Subject: Service robot for isolation wards

We lease equipment to hospitals. For nuclear medicine wards we need a service robot with a touch screen, 300 a year. Patients there have taken radioactive iodine, so nurses should enter as seldom as possible. The robot drives to the patient, recognises the face and carries video calls. It takes blood pressure (arms 17 to 42 cm round), temperature and the activity at the throat. It also hands over medicine from a locked compartment: a shielded pot up to 70 mm across, 70 mm high and 2 kg.

Our units move from ward to ward. They get knocked, wiped down daily and have drinks spilt on them. Keep it within 700 mm wide and long, 1,500 mm high and 70 kg. It must turn on the spot in a circle of 1 m, drive at 0.8 m/s, cross door sills of 10 mm and ramps of 5 degrees, and run 6 hours on a charge. It must stop for people and for stairs.

The screen should be at least 21 inches and suit seated and standing patients. People will lean on the surface that holds the instruments, with up to 150 N. IEC 60601-1 applies. For stability we ask that it stays standing under a push of 15% of its weight, from any side, up to its very top. Staff must be able to wheel it away with a flat battery, and to change the battery while it stands on its wheels.

It has to use our existing 24 V charging docks. Their two contacts are 68 mm apart and 31 mm above the floor, and the robot may arrive 20 mm off to either side.

We assume you have what any maker of such equipment has: machining, welding, sheet metal, casting, forging, printing, plastics moulding and forming, wood and rubber work, coating and electronics assembly, in house or at suppliers.

## Design

**What the ward asks in newtons**

1. **Load cases.** The design mass is 56 kg. I size the running gear for 60 kg, or 589 N, so the stability push is 88 N. On a 5 degree ramp at 0.5 m/s² the wheels push 51 + 30 N, plus about 11 N of rolling drag. That is 92 N, or 92 × 0.085 / 2 = 3.9 N m a wheel.

**Turning inside a metre**

2. **Driven wheels in the middle.** Two wheels of 170 mm stand 400 mm apart on the base's cross axis, with four casters round them. The farthest point, the mouth of the blood pressure tunnel, then sweeps a radius of 417 mm: a circle of 0.83 m. With the axle 180 mm further back the circle would be 1.12 m, which is too large.

**Six wheels on an uneven floor**

3. **Sprung drive wheels.** With rigid wheels, front casters on a 10 mm sill lift the middle by 5 mm, and the drive loses the floor. So each wheel slides 10 mm up and down on two 12 mm posts. A spring of 108 N round the rubber buffer under the deck and the wheel's own weight of about 45 N press it down with 153 N. To climb the sill from rest, the front casters (140 N together, radius 30) need 140 × √(30² − 20²) / 20 = 157 N. That takes 6.7 N m a wheel and a friction of 0.51.

4. **A cross shaft against heeling.** Independent springs would let the body lean sideways. A 16 mm shaft with two 25 mm arms makes both wheels rise together. At rest a 12 N m brake locks it, against 2 × 153 × 0.025 = 7.7 N m.

5. **Hub motors without gears.** Each gives 5 N m rated and 12 N m peak, and 0.8 m/s at 90 rpm. A geared motor would multiply its own drag when staff push the robot. A quarter turn of a knob at the rear lifts both wheel brakes through Bowden cables. If a push at the top is about to tip the robot sideways, one hollow 16 mm axle carries all 589 N at the tyre's edge, 60 mm from its clamp. The floor's friction of 92 N, 85 mm below the axle, takes some of that back: 589 × 60 − 92 × 85 = 27,500 N mm. The section modulus at the flats is about 347 mm³, so the axle sees 79 MPa.

**Stairs, people and walls**

6. **Stopping distance sets the sensors.** Two brakes of 5 N m give 2 × 5 / 0.085 = 118 N, or 1.96 m/s². With 50 ms of delay the stop takes 0.20 m, and 0.25 m on a mopped floor (friction 0.3). The front floor sensors look at the floor 310 mm ahead of the casters' contact.

7. **Lidar and safety edges.** The lidar looks out of a 30 mm slot whose V-shaped wall leaves 270 degrees free. Safety edges stand 10 mm out of the base and have 10 mm of overtravel. That suffices at a creep of 0.1 m/s, not at full speed.

**A frame that stands without its covers**

8. **Four aluminium posts.** Profiles of 30 x 30 join the deck to the tray plate. A push at the top puts 88 × 1.16 = 102 N m on their feet, or 425 N a post over 120 mm. Load-bearing covers would save the posts, but then the robot could not stand open for service.

**Wet hands above electronics**

9. **Tray.** Tunnel, medicine box and radiation probe stand on an 8 mm aluminium plate. Foam seals the moulded top. The arm trough drains through a standpipe, and a collar keeps spills out of the column.

10. **Instruments.** An arm of 42 cm is 134 mm across, so the tunnel's rigid bore is 144. The medicine compartment is 79 x 96 at its floor and 78 high between its screw heads and the lid's ribs. The cuff can hold air only while the motors are cut off.

11. **Screen tilted by hand.** A 23.6 inch display tilts from 0 to 25 degrees on two 2.5 N m friction hinges. About 4 kg at 56 mm needs 2.2 N m. A motor would add a pinch point for an adjustment made once a patient.

**Power and leads**

12. **Battery and dock.** 110 W for 6 hours is 660 Wh. 24 V and 30 Ah would give 720 Wh, but the robot parks at the last 10%, after 648 / 110 = 5.9 hours. So the battery has 35 Ah, or 840 Wh. Its 48 round cells of 6 Ah, 32.4 across and 70.5 long, stand in two layers of four staggered rows. That makes 211 x 117 x 141 in a case of 220 x 124 x 150, with gaps of 16 at the rows' ends for protection board and fuse, and about 7.2 kg. The battery stands low behind the rear cover. The charging pads are 58 wide, so 29 mm each way covers the dock's 20.

13. **Leads that move.** Motor leads pass through the axles. Wheel and screen leads have slack bows, and the cuff's hose lies in a loop that pays out when the tunnel lifts.

**Making 300 a year**

- Base and column shells: 3 mm ABS, thermoformed and routed. One-sided tools allow no bosses, so ribs and blocks are bonded in.
- Tray, neck, pod, medicine box and screen back: injection moulded PC-ABS, because they need bosses, drains or seats on both faces. Walls are 2.5 to 3 mm, with draft.
- Flat plastic pieces: routed sheet, bent hot where curved. The camera bezel is printed.
- Chassis and most brackets: laser-cut S235, bent to an inside radius of one thickness. Apron and battery well are welded to the 5 mm chassis plate.
- Deck, tray plate and electronics panel: flat 5052 aluminium.
- Wheel carriers: milled 6061, with bush bores and axle slot cut in one set-up. Hubs are turned. Axles are 42CrMo4 with ground seats.
- Bought: motors, brakes, bearings, casters, hinges, cuff, sensors, computer and battery.

**Assembly and service**

1. Fit casters, contacts, guide posts and standoffs to the chassis plate.
2. Lower both wheels and the cross shaft over the posts as one unit. Tighten the posts once the carriers have set their pitch, then add the springs.
3. Fit the deck with column posts and power board, then lidar, electronics panel and depth camera.
4. Build the tray on a bench and bolt it on with four M8 screws.
5. Add tray top, tunnel, neck and screen.
6. Fit bumpers, skirt, sonar bands, shoulder and column front, then battery and rear cover.

To change the battery, take out three cover screws, unplug the switches and the charging socket in the rear cover and unclip its brake cables, then take out two strap screws and unplug the battery. The tunnel comes out after four screws and a hose coupling.

**Check against the brief**

The larger base required below before release is not yet in the model, whose wheels and casters stand further in.

- Size: met. 614 wide, 593 long, 1,355 high at the worst tilt.
- Turning circle: met, 0.83 m.
- Mass: met at 56 kg; to be weighed, as it may reach 61, 2% over what I size the running gear for. The larger base comes on top of that and loads mostly the casters, so the grip for sill and ramp has to be worked out again.
- Speed: met, 0.8 m/s; down ramps 0.5.
- Sill: **missed** from a standing start on a mopped floor, otherwise to be tested. The apron clears it by 2 mm, but a standing start needs a friction of 0.51 at the front casters and 0.54 at the rear ones, which carry about 148 N. On a mopped floor 92 N of grip fall short of 157, so it fails there: larger casters or stronger springs have to be worked out with the larger base.
- Ramp: met for torque. On a mopped floor 306 × 0.3 = 92 N leaves no grip to spare; to be tested.
- Running time: met by calculation, 24 × 35 × 0.9 / 110 = 6.9 hours to the last 10%, at which the robot parks. Six hours last until the battery has lost 13% of its capacity, and then it has to be replaced; to be tested.
- Stairs: met by calculation on a level floor, down to a friction of about 0.23. Down a 5 degree ramp the brakes have only 118 − 51 = 67 N left and would need 0.33 m from full speed. So once the sensor hub reports a downward slope of 1 degree, the motion controller holds the robot to 0.5 m/s. It then stops in 0.025 + 0.5² / (2 × 67 / 60) = 0.14 m, and in 0.21 m on a mopped floor, where 92 − 51 = 41 N are left.
- People: to be tested. At full speed only lidar and sonar stop it in time. The tunnel reaches 23 mm ahead of the safety edge, so the depth camera must see things at that height.
- Screen: met for size, 23.6 inches against 21. Its middle stands 1.2 m up; whether the tilt suits both seated and standing patients is to be tried out.
- Arm and pot: met. Accuracy of all instruments and face recognition: to be tested. So are video calls, for which camera, microphones, speakers and wireless module are fitted, and the lock, whose bolt reaches 3.5 mm into the lid.
- Lean of 150 N: to be tested. I estimate that the tray sinks 1.3 mm.
- Push of 15% at the top: **missed**. It needs 0.15 × 1,355 = 203 mm from the centre to the tipping line. Sideways there are 212, but fore and aft only 164 to 200, as the casters stand, and 168 to 187 aslant. I estimate the centre of mass 13 mm behind the middle, so backward is worst: there it passes up to about 1 m, and the apron's rim catches the first lift. Casters further out need a larger base, whose bumper would stand ahead of the tunnel and keep wheelchairs away. But a fall can hurt someone, so before release wheels and casters have to move outward all the same, until every tipping line lies at least 203 mm from the centre of mass, however the casters stand. The base that this takes within 700 mm, how near a wheelchair then comes, and whether 10 mm of travel still keeps the drive wheels on the floor at the foot of a ramp, have to be worked out.
- Push against one wheel: not shown. The locked cross shaft holds the slide down with 436 N on its inner side. Guide bushings set end to end, 28 mm apart, would see 748 N each at tipping and might dent, as the static rating for this size is about 510 N. So the carriers have ears, which end 3 mm under the deck at full travel and hold the bushings' centres 49 mm apart. That gives (589 × 0.080 + 436 × 0.015 − 92 × 0.1385) / 2 / 0.049 = 418 N. The floor's 92 N add 23 N a bushing, and the shaft's roller, 30 mm off the axle, 436 × 0.030 / 2 / 0.049 = 133 N crosswise: 461 N in all. That is barely a tenth under the rating, and the 540 N or so at the 70 kg allowed are over it. So larger bushings, or a higher deck that lets them stand further apart, have to be worked out before release.
- Spills, wiping, knocks and the rest of IEC 60601-1: to be tested.
- Dock: met for height, spacing and 20 mm of offset. To be tested with the docks themselves, as the pads lie 38 mm inside the rear safety edge. The robot has no charger of its own, so the docks must give the battery's 29.2 V plus a diode's drop; their voltage still has to be asked of the buyer.
- Flat-battery pushing: met on a level floor. The cross shaft stays locked without power, so sills are to be tested.
- Battery change on its wheels: met.
- 300 a year: processes chosen for it, not costed.

design.py (build123d, millimetres) builds the pieces and their assembly, and ends with product, the parts list, where each made piece names the folder of its shop programs. Its other words: bodies: what moves as one, the first standing still; joins: how the copies of a body hold; joints: a tree, each at 0 in the pose drawn; after: joints that move first; holds_by: the pair that keeps a setting, or hand, or load; loose: taken away before the rest moves; stops: copies that meet at the end of a range; loops: pins that close a linkage; couples: gears, screws, belts and cables; rolls: how it runs on the floor; springs: their two ends; cables: drawn only; order: each copy with the way it comes from, and how far; show: about six seconds of the product at work; along: threaded on before the wire is fixed; carries: the load of its use; yearly: how many are made in a year; spec: the ratings, loads, sizes and flows of such a product; drives: what moves each axis; tools: tool points with their payload. Part 1 of 5:

FILE: design.py
"""Ward service robot for nuclear medicine: a round two-wheeled base, a column, an instrument tray and a touch screen.

The robot faces -y. Its right side, with the blood pressure tunnel, is -x.
"""
import math
from functools import cache

from build123d import *


WALL = 3  # formed and moulded covers
SEAM = 0.5  # half the gap between two covers
BOND = 0.1  # glue line
DRAFT = 1

# Skirt and sonar band
BASE_R = 275
SKIRT_Z, SKIRT_TOP, SKIRT_TUCK_Z, SKIRT_TUCK_R = 40, 102.5, 57, 25
SKIRT_DRAFT = 3
BAND_Z, BAND_H, BAND_COUNT, BAND_GAP = 103, 38.5, 3, 0.2  # the gap is in degrees
SONAR_COUNT, SONAR_D, SONAR_PITCH, SONAR_HOLE = 9, 18, 22, 19
BUMPER_Z, BUMPER_H, BUMPER_T, BUMPER_W, BUMPER_PLAY = 61, 26, 25, 452, 1
RIB_T, RIB_R, RIB_END, RIB_SCREW_R, RIB_SCREW_ANGLE = 6, 242, 2, 252, 10  # ribs inside skirt and band; their screws stand that far each side of every 60 degrees
FOOT_T, FOOT_SCREW_R, FOOT_PILOT = 4, 249, 2.3  # of the sensors that stand on the band's rib
FLOOR_SENSOR_ANGLE, FLOOR_SENSOR_AT, FLOOR_SENSOR_DIP = 20, (263, 128), 28  # each side of a band's middle; radius and height of the lens

# Column: height, half width, depth to the front, depth to the rear
COLUMN = [(100, 277, 277, 277), (160, 274, 274, 274), (182, 271, 271, 271), (205, 263, 263, 263), (240, 244, 244, 244),
          (270, 226, 226, 226), (303, 208, 208, 208), (367, 181, 180, 180), (430, 162, 159, 161), (494, 149, 145, 150),
          (558, 141, 135, 145), (600, 138, 130, 144), (655, 137, 125, 146), (720, 137, 121, 154), (768, 138, 119, 162), (900, 142, 116, 179)]
COVER_GAP = 1.5  # above and below the formed covers, whose trim holds 0.8
COLUMN_Z = BAND_Z + BAND_H + COVER_GAP
SLOT_Z, SLOT_H, SLOT_EDGE_R = 269, 30, 7
LINER_NOSE_X, LINER_END_X, LINER_R, LINER_SCREW_X = 31, 199, 6, 180
LINER_VENT_AT, LINER_VENT_D, LINER_VENT_PITCH, LINER_VENTS = 44, 3.5, 7, 15  # three staggered rows, from that far ahead of the screw
CHIN_Y, CHIN_R, CHIN_DRAFT = -197, 62, 7
CAP_Y, CAP_R, CAP_H = -184, 69, 42
WINDOW_W, WINDOW_Z, WINDOW_TOP, WINDOW_R = 184, 356, 758, 6
PANEL_LAP, PANEL_BOND = 12, 0.25
PILL_Z, PILL_L, PILL_W, PILL_H, PILL_LEAN = 608, 126, 34, 5, 5.5
PILL_HOLES = [(36, 4), (22, 6), (-12, 8), (-34, 4)]  # place along the pill, diameter
VENT_Z, VENT_D, VENT_PITCH, VENT_COLUMNS, VENT_ROWS = 690, 6, 11, 7, 5
SOCKET_Z, RESET_Z, MAIN_SWITCH_Z, REAR_SCREW_Z, BRAKE_RELEASE_Z = 280, 515, 555, 600, 636
BUTTON_HOLE = 22.5  # for 22 mm panel buttons, IEC 60947-5-1
KNOB_TURN, KNOB_DRUM_R, KNOB_DRUM = 90, 8, (-24, -16)  # of the brake release
BOWDEN_R = 50  # the tightest bend of its cables' sheaths

# Tray: half its plan at the rim, from the front round to the rear
TRAY_PLAN = [(110, -282, 800), (308, -263, 56), (308, -30, 260), (238, 98, 150), (50, 192, 190)]  # x, y, radius
TRAY_Z, TRAY_PLAN_Z, TRAY_DRAFT, TRAY_EDGE_R, TRAY_LIP = 773, 930, 3, 8, 9
SWEEP_SKEW = 23  # the underside rises behind a line that is turned by this angle
SWEEP = [(42, TRAY_Z, 25), (96, 853, 90), (180, 893, 60)]  # distance behind that line, height, radius
TOP_Y = [-240, -197, -150, -112, -60, 0, 40, 85, 125]
TOP = [(-300, 907, 911, 901, 881, 867, 877, 893, 911, 916), (-204, 912, 900, 856, 825, 846, 871, 891, 912, 917),
       (-115, 921, 918, 897, 868, 855, 871, 891, 912, 917), (-40, *[921] * 9), (140, *[921] * 9), (190, *[904] * 9),
       (236, *[895] * 9), (266, *[901] * 9), (300, *[916] * 9)]  # x, then the height at each TOP_Y
RIM_LOW = TOP[0][5]
RIM_GAP, RIM_FOAM = 2.2, 3  # under the tray's top, on the rims of tub and medicine box, and round the tunnel
RIM_SCREWS = [(-276, -92), (-218, 72), (-118, 128), (118, 128), (218, 72), (278, -60), (236, -247), (140, -255)]
TOWER_BORE, TOWER_WALL, TOWER_DRAFT, TOWER_DROP = 11, 2.2, 1, 13  # hollow towers in the tub, which end that far under the top's face
TROUGH_DRAIN, SPOUT_BORE, SPOUT_D, SPOUT_Z, STANDPIPE_TOP = (TOP[1][0], -105), 6, 9, 810, 818
CAP_X, CAP_END = -280, -124  # the narrow strip of the top beside the tunnel is a piece of its own
TUB_DRAIN, TUB_DRAIN_D = (0, -160), 9  # drilled where the sprue stood
COLLAR_INSET, COLLAR_T, COLLAR_H = 7.5, 2, 6  # a ring above and below the tub's floor
ARCH_W, ARCH_TOP_W, ARCH_Z, ARCH_R, ARCH_Y, ARCH_LEAN = 236, 120, 829, 70, -254, 8
CALL_BUTTON_Z, MIC_Z, MIC_D, STOP_Z = 801, 848, 10, 808
MIC_GRILLE, MIC_STEM_D = (18, 7), 6
POD_W, POD_Z, POD_TOP, POD_DIP, POD_FRONT, POD_BACK, POD_R = 126, 856, 936, 8, -293, -241, 34
POD_WINDOW, POD_WINDOW_Z, POD_BOSS_D = 22, 904, 42
POD_FIXING, POD_SPACER_L = (44, 898), 40
PLINTH_Y, PLINTH_Z = -118, 924
CHIMNEY_H, CHIMNEY_T, NECK_GAP, NECK_FOAM = 10, 2.2, 1, (5, 1.5)  # round the cable way, and under the neck's covers
TRAY_BOSSES = [(-235, -88), (-85, -218), (116, -220), (130, -75), (-122, -84), (236, -60)]
TOP_PROPS, PROP_L, PROP_ACCESS = [(-62, -224), (76, -222), (128, -132)], 115, 9  # under the tray's top
INSERT_D, INSERT_L, INSERT_BOSS_D = 5.6, 7, 10
BOSS_D, BOSS_PILOT = 7.5, 2.8  # for 3.5 mm screws in plastic

# Blood pressure tunnel
CUFF_AT, CUFF_TILT = (-200, -297, 928), 7
CUFF_R, CUFF_L, CUFF_DRAFT, CUFF_EDGE_R = 97, 186, 1, 7
RING_R, RING_MOUTH_R, RING_DEPTH, CUFF_BORE_R = 86, 77, 34, 72  # an arm of 42 cm has 10 of play in all that is rigid
SLEEVE_R, SLEEVE_LEAD = 68, (40, 10)  # the slack cloth of the empty cuff, which an arm pushes back to that bore
CUFF_SCREWS = (108, 146)  # behind the mouth
HOSE_ANGLE, HOSE_DEPTH, COUPLING_D, COUPLING_L = 50, 100, 9.5, 26
END_SCREW_R, END_SCREW_COUNT, END_BOSS_D, MOUTH_GASKET_W = 81, 6, 7, 8

# Medicine box and thermometer
BOX_AT, BOX_W, BOX_L, BOX_R = (224, -157), 104, 142, 8  # the well that the lid lies in
LEDGE_Z, LEDGE_W, LEDGE_REAR = 873, 11, 32
GASKET_T, GASKET_W, GASKET_SQUEEZE, SEAL_RIB = 4, 6.5, 1.6, (2.5, 4.3)  # the rib's sides from the compartment's edge
BOX_WALL, LID_TOP, LID_PLAY, LID_OPEN, LID_TAIL, LID_STOP_X, LID_SPRING_X = 2.5, 892, 1.2, 100, 6.5, 43, 10
LID_LAP, LAP_END = 6, 10  # the lid's flange over the shelf of the well; it ends that far ahead of the hinge
LID_RIB_T, LID_RIB_H = 1.5, 12  # the diagonal ribs under the lid
LID_WIRE, LID_COIL_D, LID_LEG, LEG_SOCKET_D, LEG_SOCKET_L = 1, 7, 5.5, 1.8, 5.5  # the torsion spring, and the socket in the ledge for its fixed leg
DRAIN_AT, DRAIN_BORE, DRAIN_D, DRAIN_L, DRAIN_HOSE = (20, 60), 4, 6.5, 10, 9  # from the middle of the box
LID_AXIS, LID_PIN_D = (50, 882), 4  # y from the middle of the box
BOLT_Y, BOLT_D, BOLT_HOLE, BOLT_HOLD, BOLT_STROKE = -48, 5, 6.2, 3.5, 6
THERMO_AT, THERMO_L, THERMO_W, THERMO_SCREWS = (198, 15, 885), 92, 52, (-26, 26)
DOCK_H, HOLSTER_H, PROBE_X, PROBE_GRIP, PROBE_LIFT = 10, 18, -23, (21, 26, 70), 40

# Neck: corners of its side view (y, z, radius)
NECK_W, NECK_LEAN, NECK_EDGE_R, NECK_REAR, NECK_BARREL_R = 192, 4, 11, 160, 33
NECK = [(-56, PLINTH_Z, 0), (76, 1010, 30), (121, 1010, 5)]
NECK_BACK = [(190, 1060, 400), (NECK_REAR, PLINTH_Z, 0)]
GRILLE_AT, GRILLE_D, GRILLE_PITCH, GRILLE_RINGS = (101, 964), 4, 8.4, 4
NECK_SCREWS = [(160, 1118), (152, 1056)]
FACE_CAMERA_Y, FACE_CAMERA_W, FACE_CAMERA_H = 50, 44, 20
FACE_CAMERA_AIM, FACE_CAMERA_D, FACE_CAMERA_L, HOOD_D, FACE_MIC = 20, 10, 14, 14, (15, -2)  # it looks up by that angle, at a seated or standing person
RELEASE_AT, RELEASE_HOLE = (22, 944), 16.5

# Screen
SCREEN_AT, SCREEN_LEAN, SCREEN_RANGE = (0, 95, 1195), 11, (0, 25)
SCREEN_W, SCREEN_H, SCREEN_R, SCREEN_T, SCREEN_EDGE_T, SCREEN_SLOPE_W = 546, 318, 6, 25, 14, 50
BEZEL_T, VIEW_W, VIEW_H, VIEW_UP = 2, 520, 290, 3
VESA = 100  # VESA MIS-D 100, M4
PIVOT_BEHIND, SCREEN_WALL, SCREEN_WAY = 68, 2.5, (0, -78)
PORT_BAY, PORT_DEPTH = (-24, 72), 17  # across the back of the display, and its socket behind the face
STOP_ROD_D, STOP_ROD_R, STOP_ROD_ANGLE = 10, 36, 26  # under the pivot and that far ahead of plumb

# Fasteners: coarse pitch (fine for M12), clearance hole, and the heads of ISO 4762 and ISO 7380 (across, high, key)
PITCH = {3: 0.5, 4: 0.7, 5: 0.8, 6: 1, 8: 1.25, 12: 1}
CLEAR = {3: 3.4, 4: 4.5, 5: 5.5, 6: 6.6, 8: 9}
CAP_HEAD = {3: (5.5, 3, 2.5), 4: (7, 4, 3), 5: (8.5, 5, 4), 6: (10, 6, 5), 8: (13, 8, 6)}
BUTTON_HEAD = {3: (5.7, 1.65, 2), 4: (7.6, 2.2, 2.5), 5: (9.5, 2.75, 3), 6: (10.5, 3.3, 4)}
CLINCH_HOLE, WASHER, WASHER_T = 5.4, (9, 4.3), 0.8  # for M4: the hole of a self-clinching nut, and a washer
GUIDE_WASHER = (18, 6.4, 1.6)  # ISO 7093, M6

# Chassis
SHEET = 2
PLATE_Z, PLATE_T, PLATE_R = 80, 5, 260
# Parked, with the cross shaft locked, the robot stands rigid on six wheels. Pushed harder, it comes to rest on the rim of the apron
APRON_Z, APRON_T, APRON_ARC, DOCK_NOTCH = 12, 3, 359.9, (130, 42)  # its lower edge clears a sill of 10 and the foot of a 5 degree ramp
DECK_Z, DECK_T, DECK_R = 190, 5, 236
STANDOFF_D, STANDOFFS = 16, [(50, -190), (178, -112), (178, 112), (40, 72)]  # and their mirror images
CASTER_X, CASTER_Y, CASTER_D, CASTER_TRAIL, CASTER_HOLES = 95, 182, 60, 18, 46  # as far out as they can swivel inside the apron
BATTERY, BATTERY_Y, BATTERY_LIFT, WELL_W, WELL_H = (220, 124, 150), 152, 56, 124, 14
STRAP_W, STRAP_PLAY, STRAP_FOAM, STRAP_GAP, STRAP_SCREW_X = 30, 1.5, 6, 4, 128
SEAT_W, SEAT_TOP, SEAT_SCREW_Z, SEAT_BACK, REAR_SEATS = 16, 158, 151, 270.7, (130, 230)
CONTACT_Y, CONTACT_Z, CONTACT_BLOCK, CONTACT_SCREW_X, CONTACT_TAP = 232, 22, (132, 12), 20, 14
PAD, PAD_X, PAD_Z, PAD_SCREW = (58, 14, 3), 34, 31, 18
CHARGE_WAY = (0, 64)

# Drive wheel, along its axle from the middle of the tyre outward
WHEEL_X, WHEEL_R, TYRE_W, TRAVEL = 200, 85, 42, 10
HUB_R, HUB_END, ROTOR_R, ROTOR_SPAN, AIR_GAP_R = 69, 26, 60, (-14, 10), 54
COVER_FACE, COVER_SPIGOT, COVER_BOSS_R, COVER_SCREW_R, COVER_SCREWS = -27, -18, 23, 64.5, 6
BEARING, BEARING_AT, SEAL = (17, 35, 10), (-21, 13), (26, 5)  # 6003, and a lip seal 17 x 26 x 5
SEAT_D = BEARING[1] - 0.02  # N7 for the outer rings, which turn; hub and cover go on warm
FIXED_SEAT_D, FREE_SEAT_D, WAVE_GAP = BEARING[0] + 0.01, BEARING[0] - 0.01, 1  # k5 inboard; g6 outboard, where a wave washer takes up the play
AXLE_END, AXLE_D, AXLE_FLATS, AXLE_BORE, AXLE_COLLAR_D, STATOR_SEAT_D, STATOR_SPAN, LEAD_SLOT = -88, 16, 13.9, 8, 22.6, 21, (-8, 9), (6, -6, 10)
STATOR_HUB_END, LEAD_OUT, WINDING_R, ENCODER_WAY = 2, 6, 34, (10, 25)  # the lead leaves the slot beside the stator's hub
BRAKE_R, BRAKE_SPAN, BRAKE_SCREW_R, BRAKE_FLATS = 42, (-48, -32), 26, 14
HAND_LEVER_R, HAND_LEVER_W, HAND_RING, HAND_SPAN, HAND_ANCHOR = 60, 10, (30, 36), (-41.5, -38.5), (28, 36)  # the hand release, and the seat of its cable's sheath
CARRIER_W, CARRIER_L, CARRIER_Z, CARRIER_H, SADDLE_L, CLAMP_GAP, CLAMP_T, CLAMP_SCREW = 40, 140, 100, 56, 56, 1, 25, (10, 17)
GUIDE_D, GUIDE_Y, GUIDE_PLAY, BUSH_D, BUSH_LEAD = 12, 54, 0.03, 19, 0.4  # shaft h6 in linear ball bushings KH 1228
BUSH_L, EAR_H, EAR_W = 28, 77, 30  # the carrier's ears hold two bushings on each post, their centres 49 apart
GUIDE_HOLE, GUIDE_SPIGOT = 9, (8.9, 4.5)  # reamed; the spigot's play lets the carrier set the pitch of its posts
# 108 N, round the buffer: a wheel grips with 153 N, which takes the casters over a sill of 10 from rest where the friction is 0.51.
# 280 N stay on the casters, which hold 50 N m against the 47 of a full stop
SPRING_D, SPRING_WIRE, SPRING_COILS, SPRING_FREE = 28, 2.5, 5.5, 59

# Cross shaft, along it from the middle: it ties both carriers together against roll, and a brake locks it at rest
SHAFT_Y, SHAFT_Z, SHAFT_D, SHAFT_FIT = -55, 137, 16, 0.02
ARM_L, ARM_T, ARM_HUB_D, ARM_TIP_D, CROSS_PIN_D, CROSS_PIN_HOLE = 25, 10, 28, 18, 4, 3.98
ROLLER_D, ROLLER_W, ROLLER_COLLAR, ROLLER_STUD, ROLLER_PLAY = 16, 11, 0.6, (6, 16), 0.06  # cam follower KR 16
TRACK_L, TRACK_DEPTH, TRACK_R = 82, 11.5, 6
SHAFT_BLOCK, SHAFT_BLOCK_SCREW, SHAFT_BLOCK_TAP, SHAFT_BUSH, SHAFT_END_PLAY = (30, 12), 8, 13, (18, 24, 1), 0.2  # the bush: outside, flange, its thickness
LOCK_R, LOCK_T, LOCK_SCREW_R, LOCK_HUB, LOCK_DISC, LOCK_PIN_AT = 47, 19, 42, (-33, -2), (68, -8, -5), -27
LOCK_BRACKET_W, LOCK_BRACKET_T, LOCK_FOOT, LOCK_FOOT_SCREW = 100, 4, 34, (23, 34)

# Deck, column frame and what they carry
POST, POST_X, POST_Y, POST_SLOT, POST_LIP = 30, 65, (-55, 65), 8.2, 2.2  # profile 30 x 30, slot 8
WIRE_WAY_D, WAY_D, TRUNK_D = 18, 24, 40  # their grommets pass the plugs
MOTOR_WAY, BRAKE_WAY, FRONT_WAY = (95, 0), (166, 26), (0, -165)
LIDAR_AT, LIDAR_HOLE, LIDAR_Z, LIDAR_FOOT_X = (0, -222), 58, 227, 44
SHOULDER_PILLAR, PILLAR_D, ANGLE_FOOT = (40, -125), 12, 12
STRUT_Z, STRUT_W, STRUT_TAB, STRUT_BLOCK, STRUT_SCREWS = 705, 30, (-6, -42), (20, 12), (14, 28)
CAMERA_GAP, CAMERA_T, CAMERA_SCREW, CAMERA_BAR_Z, CAMERA_BAR_H = 1, 26, 22.5, 544, 24
BOARD_T, BOARD_R, SPACER_H = 1.6, 3, 10
POWER_BOARD, POWER_BOARD_AT, BOARD_EDGE, PLUG_H = (156, 86), (0, 5), 5, 7
POWER_PLUGS = {"battery": (-66, 20), "motors": (66, 20), "charge": (-43.5, -34), "main switch": (-28, -20), "converter": (-22, -34), "tray": (0, -34),
               "safety": (26, -34), "socket": (-58, -34), "left brake": (68, -6), "right brake": (68, -19)}
PANEL_W, PANEL_T, PANEL_Z, PANEL_SCREW_Z, FAN, FAN_HOLES = 160, 5, (280, 740), (330, 660), 60, 50
UNITS = {  # bought boxes: width, length, height, screw, and the half spacing of the screws in their flanges
    "Motor driver": (90, 124, 31, 4, (34, 68)), "Converter": (64, 58, 24, 4, (0, 35)), "Sensor hub": (64, 58, 20, 4, (0, 35)), "Safety controller": (60, 46, 34, 4, (0, 29)),
    "Computer": (112, 170, 42, 4, (40, 91)), "Wireless module": (70, 22, 14, 3, (0, 16)),
    "Motion controller": (84, 64, 22, 3, (30, 37)), "Amplifier": (60, 30, 16, 3, (0, 20)), "USB hub": (60, 28, 12, 3, (0, 19))}
FLANGE_T = 3

# Inside the tray and the neck
TRAY_PLATE_Z, TRAY_PLATE_T, TRUNK_AT = 786, 8, (0, 5)
TRAY_PLATE = [(-262, -246, 12), (-130, -246, 6), (-120, -236, 6), (272, -234, 16), (272, -92, 12), (250, -45, 12), (90, -36, 12), (90, 92, 10), (50, 138, 10),
              (-50, 138, 10), (-90, 92, 10), (-90, -36, 12), (-262, -74, 12)]
PILLAR_SPIGOT, NECK_PILLAR_D, NECK_PILLARS, NECK_WAY, NECK_WAY_D = 12, 20, [(-36, 30), (36, 30), (-36, 122), (36, 122)], (0, 76), 36
PILLAR_SEAL_T, PILLAR_SEAL_GAP = 3, 2.3
NECK_LEADS = [(0, 8, 5), (-8, 0, 3.6), (0, -8, 4), (8, 0, 3.6), (9, -9, 3.6)]  # from the middle of the way: screen, speaker, camera, speaker, release button
CRADLE_Y, CRADLE_W, CRADLE_FOOT = (-220, -144), 70, 24
POD_PLATE_T, POD_STEM_W, DETECTOR_Z, DETECTOR_NOSE_D, DETECTOR_D, DETECTOR_L, DETECTOR_SCREW_X = 3, 76, 876, 30, 50, 120, 32
POD_WAY, POD_FORK_W, POD_FORK_TOP = (26, 904), 32, 850
CUFF_BOARD, CUFF_BOARD_AT, USB_HUB_AT = (100, 76), (62, -150), (6, -76)
CUFF_PLUGS = {"pump": (-43, -14), "bleed valve": (-44, 0), "dump valve": (-44, 14), "latch": (44, -14), "thermometer": (44, 2), "release": (44, 18),
              "supply": (22, 32), "serial": (-14, 32), "call": (-22, -32), "pressure": (12, -25)}
PUMP_AT, PUMP_D, PUMP_L, VALVES_AT, MANIFOLD_AT = (-18, -182), 27, 60, [(-84, -96), (-56, -96)], (-70, -126)
LATCH, LATCH_X, LATCH_WEB = (40, 22, 22), 142, 16
CHEEK_X, CHEEK_T, BRACKET_T, CHEEK_R, NECK_SLOT_Z = 58, 4, 3, 28, 1108
CHEEK = [(14, 956, 4), (84, 998, 10), (132, 998, 4), (184, 1060, 60), (148, 940, 0)]
RELEASE_WAY = (RELEASE_AT[0] + 20, RELEASE_AT[1] + 10)
HINGE_D, HINGE_SPLIT, HINGE_SCREW, EAR_X, EAR_SCREW, YOKE_H = 26, 70, 20, 83, 7, 124


# ---------------------------------------------------------------- helpers

def sin(degrees):
    return math.sin(math.radians(degrees))


def cos(degrees):
    return math.cos(math.radians(degrees))


def tan(degrees):
    return math.tan(math.radians(degrees))


def blend(places, values, at):
    """The value at a place, on a smooth curve through the given ones that never overshoots them."""
    at = min(max(at, places[0]), places[-1])
    rates = [(v - u) / (b - a) for a, b, u, v in zip(places, places[1:], values, values[1:])]
    slopes = [0, *(2 * p * q / (p + q) if p * q > 0 else 0 for p, q in zip(rates, rates[1:])), 0]
    k = max(i for i, place in enumerate(places[:-1]) if place <= at)
    step = places[k + 1] - places[k]
    t = (at - places[k]) / step
    return ((1 + 2 * t) * values[k] + t * step * slopes[k]) * (1 - t) ** 2 + ((3 - 2 * t) * values[k + 1] + (t - 1) * step * slopes[k + 1]) * t * t


def outline(corners, inset=0):
    """A polygon through corners (u, v) or (u, v, radius), drawn in by inset."""
    if sum(a[0] * b[1] - a[1] * b[0] for a, b in zip(corners, [*corners[1:], corners[0]])) < 0:
        corners = corners[::-1]
    points, runs = [Vector(c[0], c[1]) for c in corners], []
    for k, corner in enumerate(corners):
        before, after = (points[k] - points[k - 1]).normalized(), (points[(k + 1) % len(points)] - points[k]).normalized()
        turn = math.atan2(before.cross(after).Z, before.dot(after))
        point = points[k] + Vector(0, 0, 1).cross(before + after) * (inset / (1 + before.dot(after)))
        radius = max(corner[2] - inset * math.copysign(1, turn), 0) if len(corner) > 2 and corner[2] else 0
        reach = radius * abs(math.tan(turn / 2))
        runs.append((point - before * reach, before, point + after * reach))
    with BuildSketch() as shape:
        with BuildLine():
            for (start, way, end), (following, _, _) in zip(runs, [*runs[1:], runs[0]]):
                if (end - start).length > 1e-6:
                    TangentArc(start, end, tangent=way)
                if (following - end).length > 1e-6:
                    Line(end, following)
        make_face()
    return shape.face()


def ring(points, z):
    """A smooth closed section through points, at height z."""
    return Face(Wire(Edge.make_spline([Vector(x, y, z) for x, y in points], periodic=True, parameters=list(range(len(points) + 1)))))


def slab(x=(-500, 500), y=(-500, 500), z=(0, 1500)):
    return Solid.make_box(x[1] - x[0], y[1] - y[0], z[1] - z[0], Plane((x[0], y[0], z[0])))


def rod(d, start, way, length):
    return Solid.make_cylinder(d / 2, length, Plane(origin=start, z_dir=way))


def turned(profile, arc=360):
    """A body of revolution about z through corners (r, z) or (r, z, radius); an arc is centred on -y."""
    with BuildPart() as body:
        revolve(Plane.XZ.rotated((0, 0, -90 - arc / 2 if arc < 360 else 0)) * outline(profile), Axis.Z, arc)
    return body.part


def pad(length, width, radius, z, height, draft=0, at=(0, 0)):
    """A rounded block that stands on z and narrows by draft; a negative height hangs from z."""
    with BuildPart() as block:
        for level, less in ((z, 0), (z + height, abs(height) * tan(draft))):
            with BuildSketch(Plane.XY.offset(level)), Locations(at):
                RectangleRounded(length - 2 * less, width - 2 * less, radius - less)
        loft(ruled=True)
    return block.part


def mirrored(points):
    """The points, and their mirror images in x in the opposite order."""
    return [*points, *[(-p[0], *p[1:]) for p in reversed(points) if p[0]]]


def square(x, y, at=(0, 0)):
    return [(at[0] + i * x, at[1] + j * y) for j in (-1, 1) for i in (-1, 1)]


def circle_of(radius, count, start=0):
    return [(radius * cos(start + k * 360 / count), radius * sin(start + k * 360 / count)) for k in range(count)]


# ---------------------------------------------------------------- base and column covers

WIDTH, FRONT, REAR = 1, 2, 3


def column_size(z, which, inset=0):
    """Half width or depth of the column at a height, on a skin that lies inset under the outside."""
    size = lambda at: blend([row[0] for row in COLUMN], [row[which] for row in COLUMN], at)
    return size(z) - inset * math.hypot(1, (size(z + 4) - size(z - 4)) / 8)


def column_slope(z, which):
    return math.degrees(math.atan((column_size(z + 4, which) - column_size(z - 4, which)) / 8))


@cache
def column_form(side, inset, low, high, step=18):
    """The column between two heights, as deep all round as it is on that side."""
    count, start = max(round((high - low) / step), 3), 90 if side == FRONT else -90
    heights = [low + (high - low) * k / count for k in range(count + 1)]
    with BuildPart() as form:
        loft([ring([(u * column_size(z, WIDTH, inset), v * column_size(z, side, inset)) for u, v in circle_of(1, 24, start)], z) for z in heights])
    return form.part


def skirt_radius(z):
    return BASE_R - (SKIRT_TOP - z) * tan(SKIRT_DRAFT)


def skirt_form(inset):
    low, high = SKIRT_TUCK_Z - SKIRT_TUCK_R + inset, SKIRT_TOP + 10 + inset
    return turned([(0, low), (skirt_radius(low) - inset, low, SKIRT_TUCK_R - inset), (skirt_radius(high) - inset, high), (0, high)])


def bumper_room(play):
    half = BUMPER_W / 2 + play
    return slab((-half, half), (-500, 0), (BUMPER_Z - play, BUMPER_Z + BUMPER_H + play))


def make_skirt():
    """One of two halves, which come off sideways under the tray. Their seam continues the column's."""
    with BuildPart() as skirt:
        add(skirt_form(0))
        add(skirt_form(WALL), mode=Mode.SUBTRACT)
        add(slab(y=(-500, -SEAM), z=(SKIRT_Z, SKIRT_TOP)), mode=Mode.INTERSECT)
        add(bumper_room(BUMPER_PLAY), mode=Mode.SUBTRACT)
    return skirt.part


BAND_ARC = 360 / BAND_COUNT - BAND_GAP
SONAR_Z = BAND_Z + BAND_H / 2
BAND_HOLES = [k * 360 / SONAR_COUNT + s * math.degrees(SONAR_PITCH / 2 / (BASE_R - WALL / 2)) for k in (-1, 0, 1) for s in (-1, 1)]


def make_sonar_band():
    with BuildPart() as band:
        add(turned([(BASE_R - WALL, BAND_Z), (BASE_R, BAND_Z), (BASE_R, BAND_Z + BAND_H), (BASE_R - WALL, BAND_Z + BAND_H)], BAND_ARC))
        add([rod(SONAR_HOLE, (0, 0, SONAR_Z), (sin(a), -cos(a), 0), BASE_R + 5) for a in BAND_HOLES], mode=Mode.SUBTRACT)
    return band.part


RIB_ANGLES = [a + s * RIB_SCREW_ANGLE for a in range(-180, 180, 60) for s in (-1, 1)]
RIB_TOP, BAND_INSIDE = BAND_Z + RIB_T, BASE_R - WALL - BOND
FOOT_ANGLES = [-360 / SONAR_COUNT, -FLOOR_SENSOR_ANGLE, 0, FLOOR_SENSOR_ANGLE, 360 / SONAR_COUNT]


def rib(outer, arc, z, pilots=()):
    """It is bonded into a cover and screwed to the chassis from above."""
    holes = [(RIB_SCREW_R, a, CLEAR[4]) for a in RIB_ANGLES if abs(a) < arc / 2] + [(FOOT_SCREW_R, a, FOOT_PILOT) for a in pilots]
    with BuildPart() as body:
        add(turned([(RIB_R, z), (outer, z), (outer, z + RIB_T), (RIB_R, z + RIB_T)], arc - 2 * RIB_END))
        add([rod(d, (*bearing_from_front(r, a), z), UP, RIB_T) for r, a, d in holes], mode=Mode.SUBTRACT)
    return body.part


def make_skirt_rib():
    z = BAND_Z - RIB_T
    return rib(round(skirt_radius(z) - WALL - BOND, 1), 180, z)


def make_band_rib():
    return rib(BAND_INSIDE, 360 / BAND_COUNT, BAND_Z, FOOT_ANGLES)


def make_bumper():
    """Near what lidar or sonar see, and always in reverse, the robot creeps at 0.1 m/s and stops within 8."""
    low, high, nose = BUMPER_Z, BUMPER_Z + BUMPER_H, PLATE_R + BUMPER_T
    with BuildPart() as bumper:
        add(turned([(PLATE_R + BOND, low), (nose, low, 4), (nose, high, 4), (PLATE_R + BOND, high)], 180))
        add(bumper_room(0), mode=Mode.INTERSECT)
    return bumper.part


def shoulder_form(inset):
    """The dome under the lidar slot, with the chin that the lidar stands in."""
    low, top = COLUMN_Z - 12 - inset, SLOT_Z - inset
    heights = [low + (top - low) * k / 12 for k in range(13)]
    chin = lambda z: CHIN_R + (SLOT_Z - z) * tan(CHIN_DRAFT) - inset
    with BuildPart() as form:
        with BuildSketch(Plane.YZ) as side:
            with BuildLine():
                flank = Spline(*[(column_size(z, WIDTH, inset), z) for z in heights])
                Polyline(flank @ 1, (0, top), (0, low), flank @ 0)
            make_face()
            fillet(side.vertices().group_by(Axis.Y)[-1].sort_by(Axis.X)[-1], SLOT_EDGE_R - inset)
        revolve(axis=Axis.Z)
        with Locations((0, CHIN_Y, 0)):
            add(turned([(0, 180), (chin(180), 180), (chin(top), top, SLOT_EDGE_R - inset), (0, top)]))
    return form.part


def make_shoulder():
    with BuildPart() as shoulder:
        add(shoulder_form(0))
        add(shoulder_form(WALL), mode=Mode.SUBTRACT)
        add(slab(y=(-500, -SEAM), z=(COLUMN_Z, 500)), mode=Mode.INTERSECT)
        with BuildSketch(Plane.XY.offset(SLOT_Z)):
            add(frame_notch())
            with Locations(LIDAR_AT):
                Circle(LIDAR_HOLE / 2)
            with Locations(*shoulder_screws()):
                Circle(CLEAR[4] / 2)
        extrude(amount=-WALL, mode=Mode.SUBTRACT)
    return shoulder.part


def shoulder_screws():
    feet = [on_liner(side).offset(-WALL - ANGLE_FOOT).origin for side in (-1, 1)]
    return [*mirrored([SHOULDER_PILLAR]), *[(p.X, p.Y) for p in feet]]


def frame_notch():
    """The way for the posts and the trunk through the floor and the ceiling of the slot."""
    x, y = POST_X + POST / 2 + 8, POST_Y[0] - POST / 2 - 8
    return outline([(-x, 20), (-x, y, 8), (x, y, 8), (x, 20)])


CEILING_Z = SLOT_Z + SLOT_H
FRONT_Z, COLUMN_TOP = CEILING_Z + WALL + BOND, TRAY_Z - COVER_GAP


def front_form(inset):
    """The front of the column, with the cap over the lidar."""
    with BuildPart() as form:
        add(column_form(FRONT, inset, FRONT_Z - 10 - inset, TRAY_Z + 20 + inset))
        with BuildSketch(Plane.YZ.shift_origin((0, CAP_Y, FRONT_Z + 1))):
            Ellipse(CAP_R - inset, CAP_H - inset)
            with Locations((0, -8)):
                Rectangle(CAP_R, 2 * CAP_H, align=Align.MIN, mode=Mode.INTERSECT)
        revolve(axis=Axis((0, CAP_Y, 0), (0, 0, 1)))
    return form.part


def window_outline():
    half = WINDOW_W / 2
    with BuildSketch() as window:
        with BuildLine():
            FilletPolyline((half, WINDOW_Z + half), (half, WINDOW_TOP), (-half, WINDOW_TOP), (-half, WINDOW_Z + half), radius=WINDOW_R)
            ThreePointArc((-half, WINDOW_Z + half), (0, WINDOW_Z), (half, WINDOW_Z + half))
        make_face()
    return window.face()


def make_column_front():
    with BuildPart() as shell:
        add(front_form(0))
        add(front_form(WALL), mode=Mode.SUBTRACT)
        add(slab(y=(-500, -SEAM), z=(FRONT_Z, COLUMN_TOP)), mode=Mode.INTERSECT)
        extrude(Plane.XZ * window_outline(), 300, dir=(0, -1, 0), mode=Mode.SUBTRACT)
    return shell.part


PILL = Plane(origin=(0, -column_size(PILL_Z, FRONT, WALL + PANEL_BOND) - PILL_H, PILL_Z), x_dir=(1, 0, 0), z_dir=(0, -cos(PILL_LEAN), sin(PILL_LEAN)))


def panel_form(inset):
    """The panel behind the column's window, with the raised pill over the depth camera."""
    with BuildPart() as pill:
        with BuildSketch(PILL.offset(-inset)):
            SlotOverall(PILL_L - 2 - 2 * inset * tan(40), PILL_W - 2 - 2 * inset * tan(40), rotation=90)
        extrude(amount=-20, taper=-10)
        fillet(pill.faces().sort_by(Axis(PILL.origin, PILL.z_dir))[-1].edges(), 7 - inset)
    with BuildPart() as form:
        add(column_form(FRONT, WALL + PANEL_BOND + inset, WINDOW_Z - 24 - inset, TRAY_Z + 20 + inset))
        add(pill.part)
    return form.part


def make_front_panel():
    half = WINDOW_W / 2 + PANEL_LAP
    with BuildPart() as panel:
        add(panel_form(0))
        add(panel_form(WALL), mode=Mode.SUBTRACT)
        add(slab((-half, half), (-500, 0), (WINDOW_Z - PANEL_LAP, WINDOW_TOP + PANEL_LAP)), mode=Mode.INTERSECT)
        add([rod(d, PILL.from_local_coords((0, v, 1)), -PILL.z_dir, 8) for v, d in PILL_HOLES], mode=Mode.SUBTRACT)
    return panel.part


def on_rear(z, inset=0):
    """A place on the column's rear centre line, its z pointing outward."""
    slope = column_slope(z, REAR)
    return Plane(origin=(0, column_size(z, REAR), z), x_dir=(1, 0, 0), z_dir=(0, cos(slope), -sin(slope))).offset(-inset)


def rear_form(inset):
    return column_form(REAR, inset, COLUMN_Z - 10 - inset, TRAY_Z + 10 + inset)


def rear_holes():
    """Diameter, mouth and direction of each hole in the rear of the column."""
    holes = [(d, on_rear(z, -1).origin, -on_rear(z).z_dir) for d, z in (*[(BUTTON_HOLE, z) for z in (SOCKET_Z, RESET_Z, MAIN_SWITCH_Z, BRAKE_RELEASE_Z)], (CLEAR[4], REAR_SCREW_Z))]
    holes += [(CLEAR[4], Vector(sin(a), -cos(a), 0) * (BASE_R + 1) + Vector(0, 0, SEAT_SCREW_Z), Vector(-sin(a), cos(a), 0)) for a in REAR_SEATS]
    for row in range(VENT_ROWS):
        z = VENT_Z + (row - (VENT_ROWS - 1) / 2) * VENT_PITCH
        for k in range(VENT_COLUMNS):
            x = (k - (VENT_COLUMNS - 1) / 2) * VENT_PITCH
            a, b = column_size(z, WIDTH), column_size(z, REAR)
            y = b * math.sqrt(1 - (x / a) ** 2)
            out = Vector(x / a ** 2, y / b ** 2, 0).normalized()
            holes.append((VENT_D, Vector(x, y, z) + out, -out))
    return holes


def make_column_rear():
    with BuildPart() as shell:
        add(rear_form(0))
        add(rear_form(WALL), mode=Mode.SUBTRACT)
        add(slab(y=(SEAM, 500), z=(COLUMN_Z, COLUMN_TOP)), mode=Mode.INTERSECT)
        add([rod(d, at, way, 8) for d, at, way in rear_holes()], mode=Mode.SUBTRACT)
    return shell.part


def make_slot_ceiling():
    with BuildPart() as ceiling:
        with BuildSketch(Plane.XY.offset(CEILING_Z)):
            Circle(round(column_size(FRONT_Z, WIDTH), 1))
            with Locations((0, CAP_Y)):
                Circle(CAP_R)
            with Locations((0, -SEAM)):
                Rectangle(2 * BASE_R, BASE_R, align=(Align.CENTER, Align.MIN), mode=Mode.SUBTRACT)
            add(frame_notch(), mode=Mode.SUBTRACT)
        extrude(amount=WALL)
    return ceiling.part


LINER_END_Y = -SEAM - WALL / 2
LINER_NOSE_Y = LINER_END_Y - (LINER_END_X - LINER_NOSE_X)


def on_liner(side):
    """The place of a screw on the face of the slot's wall, its z pointing outward."""
    middle = (side * LINER_SCREW_X, LINER_END_Y - (LINER_END_X - LINER_SCREW_X), SLOT_Z + SLOT_H * 0.6)
    return Plane(origin=middle, x_dir=(0, 0, 1), z_dir=(side, -1, 0)).offset(WALL / 2)


def liner_vents():
    """The inlet for the fan's air, upward and forward from the liner's screw."""
    middle = SLOT_Z + SLOT_H / 2 - on_liner(1).origin.Z
    return [(middle + row * LINER_VENT_PITCH * cos(30), LINER_VENT_AT + (k + abs(row) / 2) * LINER_VENT_PITCH) for row in (-1, 0, 1) for k in range(LINER_VENTS + 1 - abs(row))]


def make_slot_liner_left():
    """Half of the slot's V-shaped wall, which leaves the lidar 270 degrees of view. It slides past the lidar with the column's front."""
    low, high = column_size(SLOT_Z, WIDTH), column_size(CEILING_Z, WIDTH)
    path = [(BASE_R, LINER_END_Y), (LINER_END_X, LINER_END_Y), (LINER_NOSE_X, LINER_NOSE_Y)]
    with BuildPart() as liner:
        extrude(Plane.XY.offset(SLOT_Z) * strip(path, WALL, LINER_R), SLOT_H, dir=(0, 0, 1))
        extrude(Plane.XZ * outline(mirrored([(low, SLOT_Z), (high, CEILING_Z)])), BASE_R, dir=(0, -1, 0), mode=Mode.INTERSECT)
        with BuildSketch(on_liner(1)):
            Circle(CLEAR[4] / 2)
            with Locations(*liner_vents()):
                Circle(LINER_VENT_D / 2)
        extrude(amount=-WALL, mode=Mode.SUBTRACT)
    return liner.part


def make_slot_liner_right():
    with BuildPart() as liner:
        add(make_slot_liner_left().mirror(Plane.YZ))
    return liner.part


def make_slot_nose():
    """It stands on the shoulder between the two liners, behind the lidar."""
    with BuildPart() as nose:
        Box(2 * LINER_NOSE_X - WALL - SEAM, SLOT_H - SEAM, WALL, align=(Align.CENTER, Align.MIN, Align.MIN))
    return nose.part


def strip(path, thickness, radius):
    """The section of a bent strip about a middle line, with that inside radius."""
    points = [Vector(p) for p in path]
    ways = [(b - a).normalized() for a, b in zip(points, points[1:])]
    sides = []
    for side in (1, -1):
        corners = []
        for point, before, after in zip(points, [ways[0], *ways], [*ways, ways[-1]]):
            turn = before.cross(after).Z
            corner = point + Vector(0, 0, 1).cross(before + after) * (side * thickness / 2 / (1 + before.dot(after)))
            corners.append((corner.X, corner.Y, 0 if abs(turn) < 1e-6 else radius + thickness * (turn * side < 0)))
        sides += corners[::side]
    return outline(sides)


# ---------------------------------------------------------------- tray

def top_height(x, y):
    return blend([row[0] for row in TOP], [blend(TOP_Y, row[1:], y) for row in TOP], x)


@cache
def top_surface():
    return Face.make_surface_from_array_of_points([[Vector(x, y, top_height(x, y)) for y in range(-345, 256, 25)] for x in range(-375, 376, 15)], tol=0.1, min_deg=3)


def under_top(depth):
    """All that lies more than depth below the tray's top."""
    return Solid.extrude(top_surface().moved(Location((0, 0, -depth))), (0, 0, -250))


def tray_wall(inset, lean=TRAY_DRAFT):
    """The tray's plan as a drafted body; whatever its lean, it lies inset under the outside at the lowest point of the rim."""
    top = TRAY_PLAN_Z + 10 + inset
    with BuildPart() as wall:
        plan = extrude(Plane.XY.offset(top) * outline(mirrored(TRAY_PLAN), tray_taper(RIM_LOW) - (top - RIM_LOW) * tan(lean) + inset), top - TRAY_Z + 10, dir=(0, 0, -1))
        draft(plan.faces().sort_by(Axis.Z)[1:-1], Plane.XY.offset(top), -lean)
    return wall.part


def rim(body, way):
    """The edges between a body's upright walls and its top (way 1) or underside (way -1)."""
    lean = {face: face.normal_at().Z * way for face in body.faces()}
    walls = {edge for face in lean if abs(lean[face]) < 0.1 for edge in face.edges()}
    return [edge for face in lean if lean[face] > 0.1 for edge in face.edges() if edge in walls]


def tray_taper(z):
    return (TRAY_PLAN_Z - z) * tan(TRAY_DRAFT)


CUFF = Plane(origin=CUFF_AT, x_dir=(1, 0, 0), z_dir=(0, cos(CUFF_TILT), -sin(CUFF_TILT)))  # z runs into the tunnel, y points down
ARCH = Plane(origin=(0, ARCH_Y, CALL_BUTTON_Z), x_dir=(1, 0, 0), z_dir=(0, -cos(ARCH_LEAN), -sin(ARCH_LEAN)))
MICROPHONE = Plane(origin=(0, TRAY_PLAN[0][1] + tray_taper(MIC_Z), MIC_Z), x_dir=(1, 0, 0), z_dir=(0, -cos(TRAY_DRAFT), -sin(TRAY_DRAFT)))


def arch_form(grow):
    """The recess under the tray's front edge."""
    foot, top = TRAY_Z - CALL_BUTTON_Z, ARCH_Z - CALL_BUTTON_Z
    with BuildPart() as arch:
        extrude(ARCH.offset(-grow) * outline(mirrored([(ARCH_W / 2 + (ARCH_W - ARCH_TOP_W) / 2, 2 * foot - top), (ARCH_TOP_W / 2, top, ARCH_R)]), -grow), 60, dir=(0, -1, 0.1))
        back = arch.faces().sort_by(Axis(ARCH.origin, ARCH.z_dir))[0]
        fillet(back.edges().sort_by(Axis.Z)[1:], 9 + grow)
    return arch.part


@cache
def tub_form(inset):
    """The tray's lower body: a drafted wall, an underside that sweeps up behind the tunnel, and the head of the column."""
    across = Plane(origin=(0, 0, 0), x_dir=(-sin(SWEEP_SKEW), cos(SWEEP_SKEW), 0), z_dir=(cos(SWEEP_SKEW), sin(SWEEP_SKEW), 0))
    with BuildPart() as form:
        add(tray_wall(inset))
        extrude(across * outline([(-450, TRAY_Z), *SWEEP, (300, 906), (300, 1000), (-450, 1000)], inset), 450, both=True, mode=Mode.INTERSECT)
        fillet(rim(form.part, -1), TRAY_EDGE_R - inset)
        add(column_form(REAR, inset, TRAY_Z + inset, COLUMN[-1][0], 40))
        add(arch_form(inset), mode=Mode.SUBTRACT)
    return form.part


CUFF_END = CUFF_L + RIM_GAP + WALL


def cuff_notch(grow=0):
    """The room that the tunnel and its seal take out of both tray shells."""
    with BuildPart() as notch:
        for depth in (-20, CUFF_END + RIM_GAP + grow):
            r = cuff_radius(depth) + RIM_GAP + grow
            with BuildSketch(CUFF.offset(depth)):
                with BuildLine():
                    Polyline((r, 0), (r + 2, -80), (-r - 2, -80), (-r, 0))
                    ThreePointArc((-r, 0), (0, r), (r, 0))
                make_face()
        loft(ruled=True)
    return notch.part


def pod_notch(grow=0):
    half, low = POD_W / 2 + SEAM + grow, POD_Z - SEAM - grow
    with BuildPart() as notch:
        extrude(Plane.XZ.offset(-POD_BACK - POD_PLATE_T - SEAM - grow) * outline(mirrored([(half, low, POD_R + grow), (half + 2, 1000)])), 80, dir=(0, -1, 0))
    return notch.part


def floor_opening():
    """The way for the frame through the floor of the tray, inside the column's covers."""
    a, b = column_size(TRAY_Z, WIDTH), column_size(TRAY_Z, FRONT)
    with BuildSketch() as opening:
        Ellipse(a - 12, b - 12)
        Rectangle(3 * a, 2 * b, align=(Align.CENTER, Align.MIN), mode=Mode.SUBTRACT)
        add(outline(mirrored([(a - 22, -10), (POST_X + POST / 2 + 6, POST_Y[1] + POST / 2 + 10, 20), (NECK_PILLARS[-1][0] + 12, NECK_PILLARS[-1][1] + 12, 8)])))
    return opening.face()


def collar_form(side):
    """The outside (side 1) or inside (-1) of a ring that keeps spills out of the column, and laps behind the upper edge of its covers."""
    sections = []
    for z, thinner in ((TRAY_Z - COLLAR_H, 0.15), (TRAY_Z + WALL / 2, 0), (TRAY_Z + WALL + COLLAR_H, 0.15)):
        inset = COLLAR_INSET + COLLAR_T / 2 - side * (COLLAR_T / 2 - thinner)
        sections.append(ring([(u * (column_size(TRAY_Z, WIDTH) - inset), v * (column_size(TRAY_Z, REAR if v > 0 else FRONT) - inset)) for u, v in circle_of(1, 24)], z))
    with BuildPart() as form:
        loft(sections, ruled=True)
    return form.part


def tub_holes():
    """Diameter, mouth and direction of the holes that are drilled after moulding."""
    return [(BUTTON_HOLE, ARCH.offset(1).origin, -ARCH.z_dir), (BUTTON_HOLE, on_rear(STOP_Z, -1).origin, -on_rear(STOP_Z).z_dir), (MIC_STEM_D, MICROPHONE.offset(1).origin, -MICROPHONE.z_dir),
            (TUB_DRAIN_D, Vector(*TUB_DRAIN, TRAY_Z + WALL + 1), DOWN)]


@cache
def tub_shell():
    with BuildPart() as shell:
        add(tub_form(0))
        add(tub_form(WALL), mode=Mode.SUBTRACT)
        add([cuff_notch(), pod_notch()], mode=Mode.SUBTRACT)
    return shell.part


TOWERS = [(x, y, round(top_height(x, y)) - TOWER_DROP) for x, y in RIM_SCREWS]


def towers(inset):
    """The towers for the screws round the rim, and the standpipe under the trough's drain; inset is the share of their wall that is left off."""
    r, low = TOWER_BORE / 2 + TOWER_WALL * (1 - inset), TRAY_Z - 1 - inset
    ends = [(x, y, z - WALL * inset) for x, y, z in TOWERS] + [(*TROUGH_DRAIN, STANDPIPE_TOP)]
    return [Solid.make_cone(r + (z - low) * tan(TOWER_DRAFT), r, z - low, Plane((x, y, low))) for x, y, z in ends]


@cache
def tub_blank():
    """Screws in its towers draw the top down on the rim's foam until its bosses seat. The holes under the screws of props and cradle also drain the floor."""
    with BuildPart() as tub:
        add(tub_shell())
        add(under_top(TRAY_LIP + RIM_GAP), mode=Mode.INTERSECT)
        add(collar_form(1) - collar_form(-1))
        add([tower & tub_form(WALL / 2) for tower in towers(0)])
        add(towers(1), mode=Mode.SUBTRACT)
        add([rod(CLEAR[4], at, DOWN, WALL) for at in TOWERS], mode=Mode.SUBTRACT)
        extrude(Plane.XY.offset(TRAY_Z - 1) * floor_opening(), TRAY_PLATE_Z - TRAY_Z - 1, dir=(0, 0, 1), mode=Mode.SUBTRACT)
        with BuildSketch(Plane.XY.offset(TRAY_PLATE_Z)), Locations(*TRAY_BOSSES):
            Circle(BOSS_D / 2)
        extrude(amount=TRAY_Z + 1 - TRAY_PLATE_Z, taper=-DRAFT)
        add([rod(BOSS_PILOT, (x, y, TRAY_PLATE_Z), (0, 0, -1), TRAY_PLATE_Z - TRAY_Z - 2.2) for x, y in TRAY_BOSSES], mode=Mode.SUBTRACT)
        add([rod(PROP_ACCESS, (*p, TRAY_Z), (0, 0, 1), WALL) for p in TOP_PROPS + CRADLE_SCREWS] + [rod(DRAIN_HOSE + 1, (*DRAIN, TRAY_Z), UP, WALL)], mode=Mode.SUBTRACT)
    return tub.part

def make_tray_tub():
    with BuildPart() as tub:
        add(tub_blank())
        add([rod(d, at, way, 8) for d, at, way in tub_holes()], mode=Mode.SUBTRACT)
    return tub.part


@cache
def rim_foam(shell, depth):
    """The foam strips on a rim that ends that far under the tray's top, shortest first. They are drawn unsqueezed."""
    with BuildPart() as foam:
        add(shell())
        add(under_top(depth - RIM_FOAM), mode=Mode.INTERSECT)
        add(under_top(depth), mode=Mode.SUBTRACT)
    return foam.solids().sort_by(SortBy.VOLUME)


def make_rim_gasket():
    with BuildPart() as gasket:
        add(rim_foam(tub_shell, TRAY_LIP + RIM_GAP)[-1] - cap_room())
    return gasket.part


def make_short_rim_gasket():
    """Between the tunnel and the pod."""
    return rim_foam(tub_shell, TRAY_LIP + RIM_GAP)[-2]


@cache
def deck_form(inset):
    """The tray's top: the trough for the arm, the plinth for the neck and the saddle of the left wing."""
    with BuildPart() as form:
        add(tray_wall(inset, -0.6) if inset else tray_wall(0))
        add(under_top(1.1 * inset), mode=Mode.INTERSECT)
        if not inset:
            fillet(rim(form.part, 1), TRAY_EDGE_R - 2)
        length = NECK_REAR - PLINTH_Y
        add(pad(NECK_W - 2 * inset, length - 2 * inset, NECK_EDGE_R - inset, PLINTH_Z - inset, -90, -DRAFT, (0, NECK_REAR - length / 2)))
        add(pad(THERMO_L + 1 + 2 * inset, THERMO_W + 1 + 2 * inset, 20 + inset, THERMO_AT[2] - inset, 50, -2, THERMO_AT[:2]), mode=Mode.SUBTRACT)
    return form.part


def under_lip(depth):
    """All that lies below the lip of the tray's top, except the thermometer's pocket."""
    with BuildPart() as below:
        add(under_top(depth))
        add(pad(THERMO_L + 20, THERMO_W + 20, 28, THERMO_AT[2] - 6, 50, at=THERMO_AT[:2]), mode=Mode.SUBTRACT)
    return below.part


PROP_TOP = TRAY_PLATE_Z + TRAY_PLATE_T + PROP_L


def insert_boss(depth, root=2):
    """For a threaded insert, cored that deep to the wall; its free end lies on z = 0."""
    with BuildPart() as boss:
        with BuildSketch():
            Circle(INSERT_BOSS_D / 2)
        extrude(amount=depth + root, taper=-DRAFT)
        add(tube(INSERT_D, 0, 0, depth), mode=Mode.SUBTRACT)
    return boss.part


@cache
def top_shell():
    with BuildPart() as shell:
        add(deck_form(0))
        add(under_lip(TRAY_LIP), mode=Mode.SUBTRACT)
        add(deck_form(WALL), mode=Mode.SUBTRACT)
    return shell.part


def cap_room(grow=0):
    return slab((-500, CAP_X), (-500, CAP_END + grow))


def chimney(inset=0):
    """An upstand round the cable way, which keeps what lies on the plinth out of the column."""
    r, low, high = NECK_WAY_D / 2 + CHIMNEY_T - inset, PLINTH_Z - WALL - inset, PLINTH_Z + CHIMNEY_H
    return Solid.make_cone(r + (high - low) * tan(DRAFT), r, high - low, Plane((*NECK_WAY, low)))


def make_tray_top():
    """A spout drains the lowest point of the arm's trough, which lies below the tunnel's bore, into the tub's standpipe."""
    x, y, z = THERMO_AT
    hanging = [Pos(*at) * insert_boss(INSERT_L + 1, TOWER_DROP) for at in TOWERS] + [Solid.make_cone(SPOUT_D / 2, SPOUT_D / 2 + 0.4, 25, Plane((*TROUGH_DRAIN, SPOUT_Z)))]
    with BuildPart() as top:
        add(top_shell())
        add([cuff_notch(), pod_notch(), on_well(LID_LAP, LID_TOP - 10, 50, 0)], mode=Mode.SUBTRACT)
        add(cap_room(SEAM), mode=Mode.SUBTRACT)
        add([chimney(), *[boss & under_top(WALL / 2) for boss in hanging]])
        add([rod(PILLAR_SPIGOT + 0.5, (*p, PLINTH_Z + 1), (0, 0, -1), WALL + 2) for p in NECK_PILLARS], mode=Mode.SUBTRACT)
        add(Solid.make_cone(NECK_WAY_D / 2 - 0.15, NECK_WAY_D / 2, WALL + CHIMNEY_H, Plane((*NECK_WAY, PLINTH_Z - WALL))), mode=Mode.SUBTRACT)
        add(spout_bore(), mode=Mode.SUBTRACT)
        add([rod(d, (x + u, y, z + 1), (0, 0, -1), WALL + 2) for u, d in ((THERMO_SCREWS[0], CLEAR[3]), (THERMO_SCREWS[1], CLEAR[3]), (0, 10))], mode=Mode.SUBTRACT)
        with Locations(*[(*at, PROP_TOP) for at in TOP_PROPS]):
            add(insert_boss(INSERT_L + 1.3))
    return top.part


def spout_bore(grow=0):
    return Solid.make_cone(SPOUT_BORE / 2 + grow, SPOUT_BORE / 2 + grow + 0.4, 25, Plane((*TROUGH_DRAIN, SPOUT_Z)))


def make_rim_cap():
    """The strip of the top that lies beside the tunnel. No screw has room there, so it is cemented on the tub's rim."""
    with BuildPart() as cap:
        add(deck_form(0))
        add(under_top(TRAY_LIP + RIM_GAP), mode=Mode.SUBTRACT)
        add(deck_form(WALL), mode=Mode.SUBTRACT)
        add(cuff_notch(), mode=Mode.SUBTRACT)
        add(cap_room(), mode=Mode.INTERSECT)
    return cap.part


def make_neck_grommet():
    """It is split, so that it opens for the plugs, and grips each lead. It is drawn unsqueezed."""
    r = NECK_WAY_D / 2 + 0.85
    with BuildPart() as grommet:
        add(turned([(0, -7), (r - 1.5, -7), (r, -5), (r, 0), (r + 2, 0), (r + 2, 2, 1), (0, 2)]))
        add([rod(d, (x, y, 2), DOWN, 9) for x, y, d in NECK_LEADS], mode=Mode.SUBTRACT)
    return grommet.part


def make_neck_gasket():
    """A foam strip on the plinth, under the edge of the neck's covers."""
    length, (width, high) = NECK_REAR - NECK[0][0] - 2, NECK_FOAM
    with BuildPart() as gasket:
        with BuildSketch(Plane.XY.offset(PLINTH_Z)), Locations((0, NECK_REAR - length / 2)):
            RectangleRounded(NECK_W, length, NECK_EDGE_R)
            RectangleRounded(NECK_W - 2 * width, length - 2 * width, NECK_EDGE_R - width, mode=Mode.SUBTRACT)
        extrude(amount=high)
    return gasket.part


@cache
def tunnel_foam():
    """A dry seal on the edge of the notch, which lets the tunnel give under an arm and lift out. It is drawn unsqueezed."""
    with BuildPart() as foam:
        add(top_shell())
        add(cuff_notch(), mode=Mode.INTERSECT)
        add(cuff_notch(-RIM_FOAM), mode=Mode.SUBTRACT)
    return foam.part


def make_tunnel_seal():
    with BuildPart() as seal:
        add(tunnel_foam() - cap_room())
    return seal.part


def make_short_tunnel_seal():
    with BuildPart() as seal:
        add(tunnel_foam() & cap_room())
    return seal.part


def pod_outline(inset=0):
    """The pod from the front: round below, and hollowed on top as a chin rest."""
    half = POD_W / 2
    return outline(mirrored([(half, POD_Z, POD_R), (half, POD_TOP + 4, 17), (22, POD_TOP - POD_DIP, 40)]), inset)


POD = Plane(origin=(0, POD_FRONT, POD_WINDOW_Z), x_dir=(1, 0, 0), z_dir=(0, -1, 0))


def pod_form(inset):
    with BuildPart() as form:
        extrude(Plane.XZ.offset(-POD_BACK - inset) * pod_outline(inset), POD_BACK - POD_FRONT, taper=DRAFT)
        fillet(form.faces().sort_by(Axis.Y)[0].edges(), 12 - inset)
        with Locations(POD):
            add(turned([(0, -6 - inset), (POD_BOSS_D / 2 - inset, -6 - inset), (POD_BOSS_D / 2 - 2 - inset, 3 - inset, 4 - inset), (0, 3 - inset)]))
    return form.part


POD_BOSSES = [Location(Plane(origin=(x, POD_BACK - POD_SPACER_L, z), z_dir=(0, -1, 0))) for x, z in mirrored([POD_FIXING])]


def make_pod():
    with BuildPart() as pod:
        add(pod_form(0))
        add(pod_form(WALL), mode=Mode.SUBTRACT)
        with BuildSketch(POD.offset(4)):
            RectangleRounded(POD_WINDOW, POD_WINDOW, 2)
        extrude(amount=-6, mode=Mode.SUBTRACT)
        with Locations(*POD_BOSSES):
            add(insert_boss(POD_BACK - POD_SPACER_L - POD_FRONT - WALL))
    return pod.part


def cuff_radius(depth):
    return CUFF_R - CUFF_L * tan(CUFF_DRAFT) / 2 + depth * tan(CUFF_DRAFT)


def barrel_form(inset):
    end = CUFF_L + inset
    return turned([(0, inset), (cuff_radius(0) - inset, inset, CUFF_EDGE_R - inset), (cuff_radius(end) - inset, end), (0, end)])


PORT = Plane(origin=(0, 0, HOSE_DEPTH), z_dir=(sin(HOSE_ANGLE), cos(HOSE_ANGLE), 0))
END_SCREWS = circle_of(END_SCREW_R, END_SCREW_COUNT)


def barrel_holes():
    """Two screws and the coupling of the air hose, all underneath."""
    return [(CLEAR[5], Vector(0, cuff_radius(z) + 1, z), Vector(0, -1, 0)) for z in CUFF_SCREWS] + [(COUPLING_D + 1.5, PORT.offset(cuff_radius(HOSE_DEPTH) + 1).origin, -PORT.z_dir)]
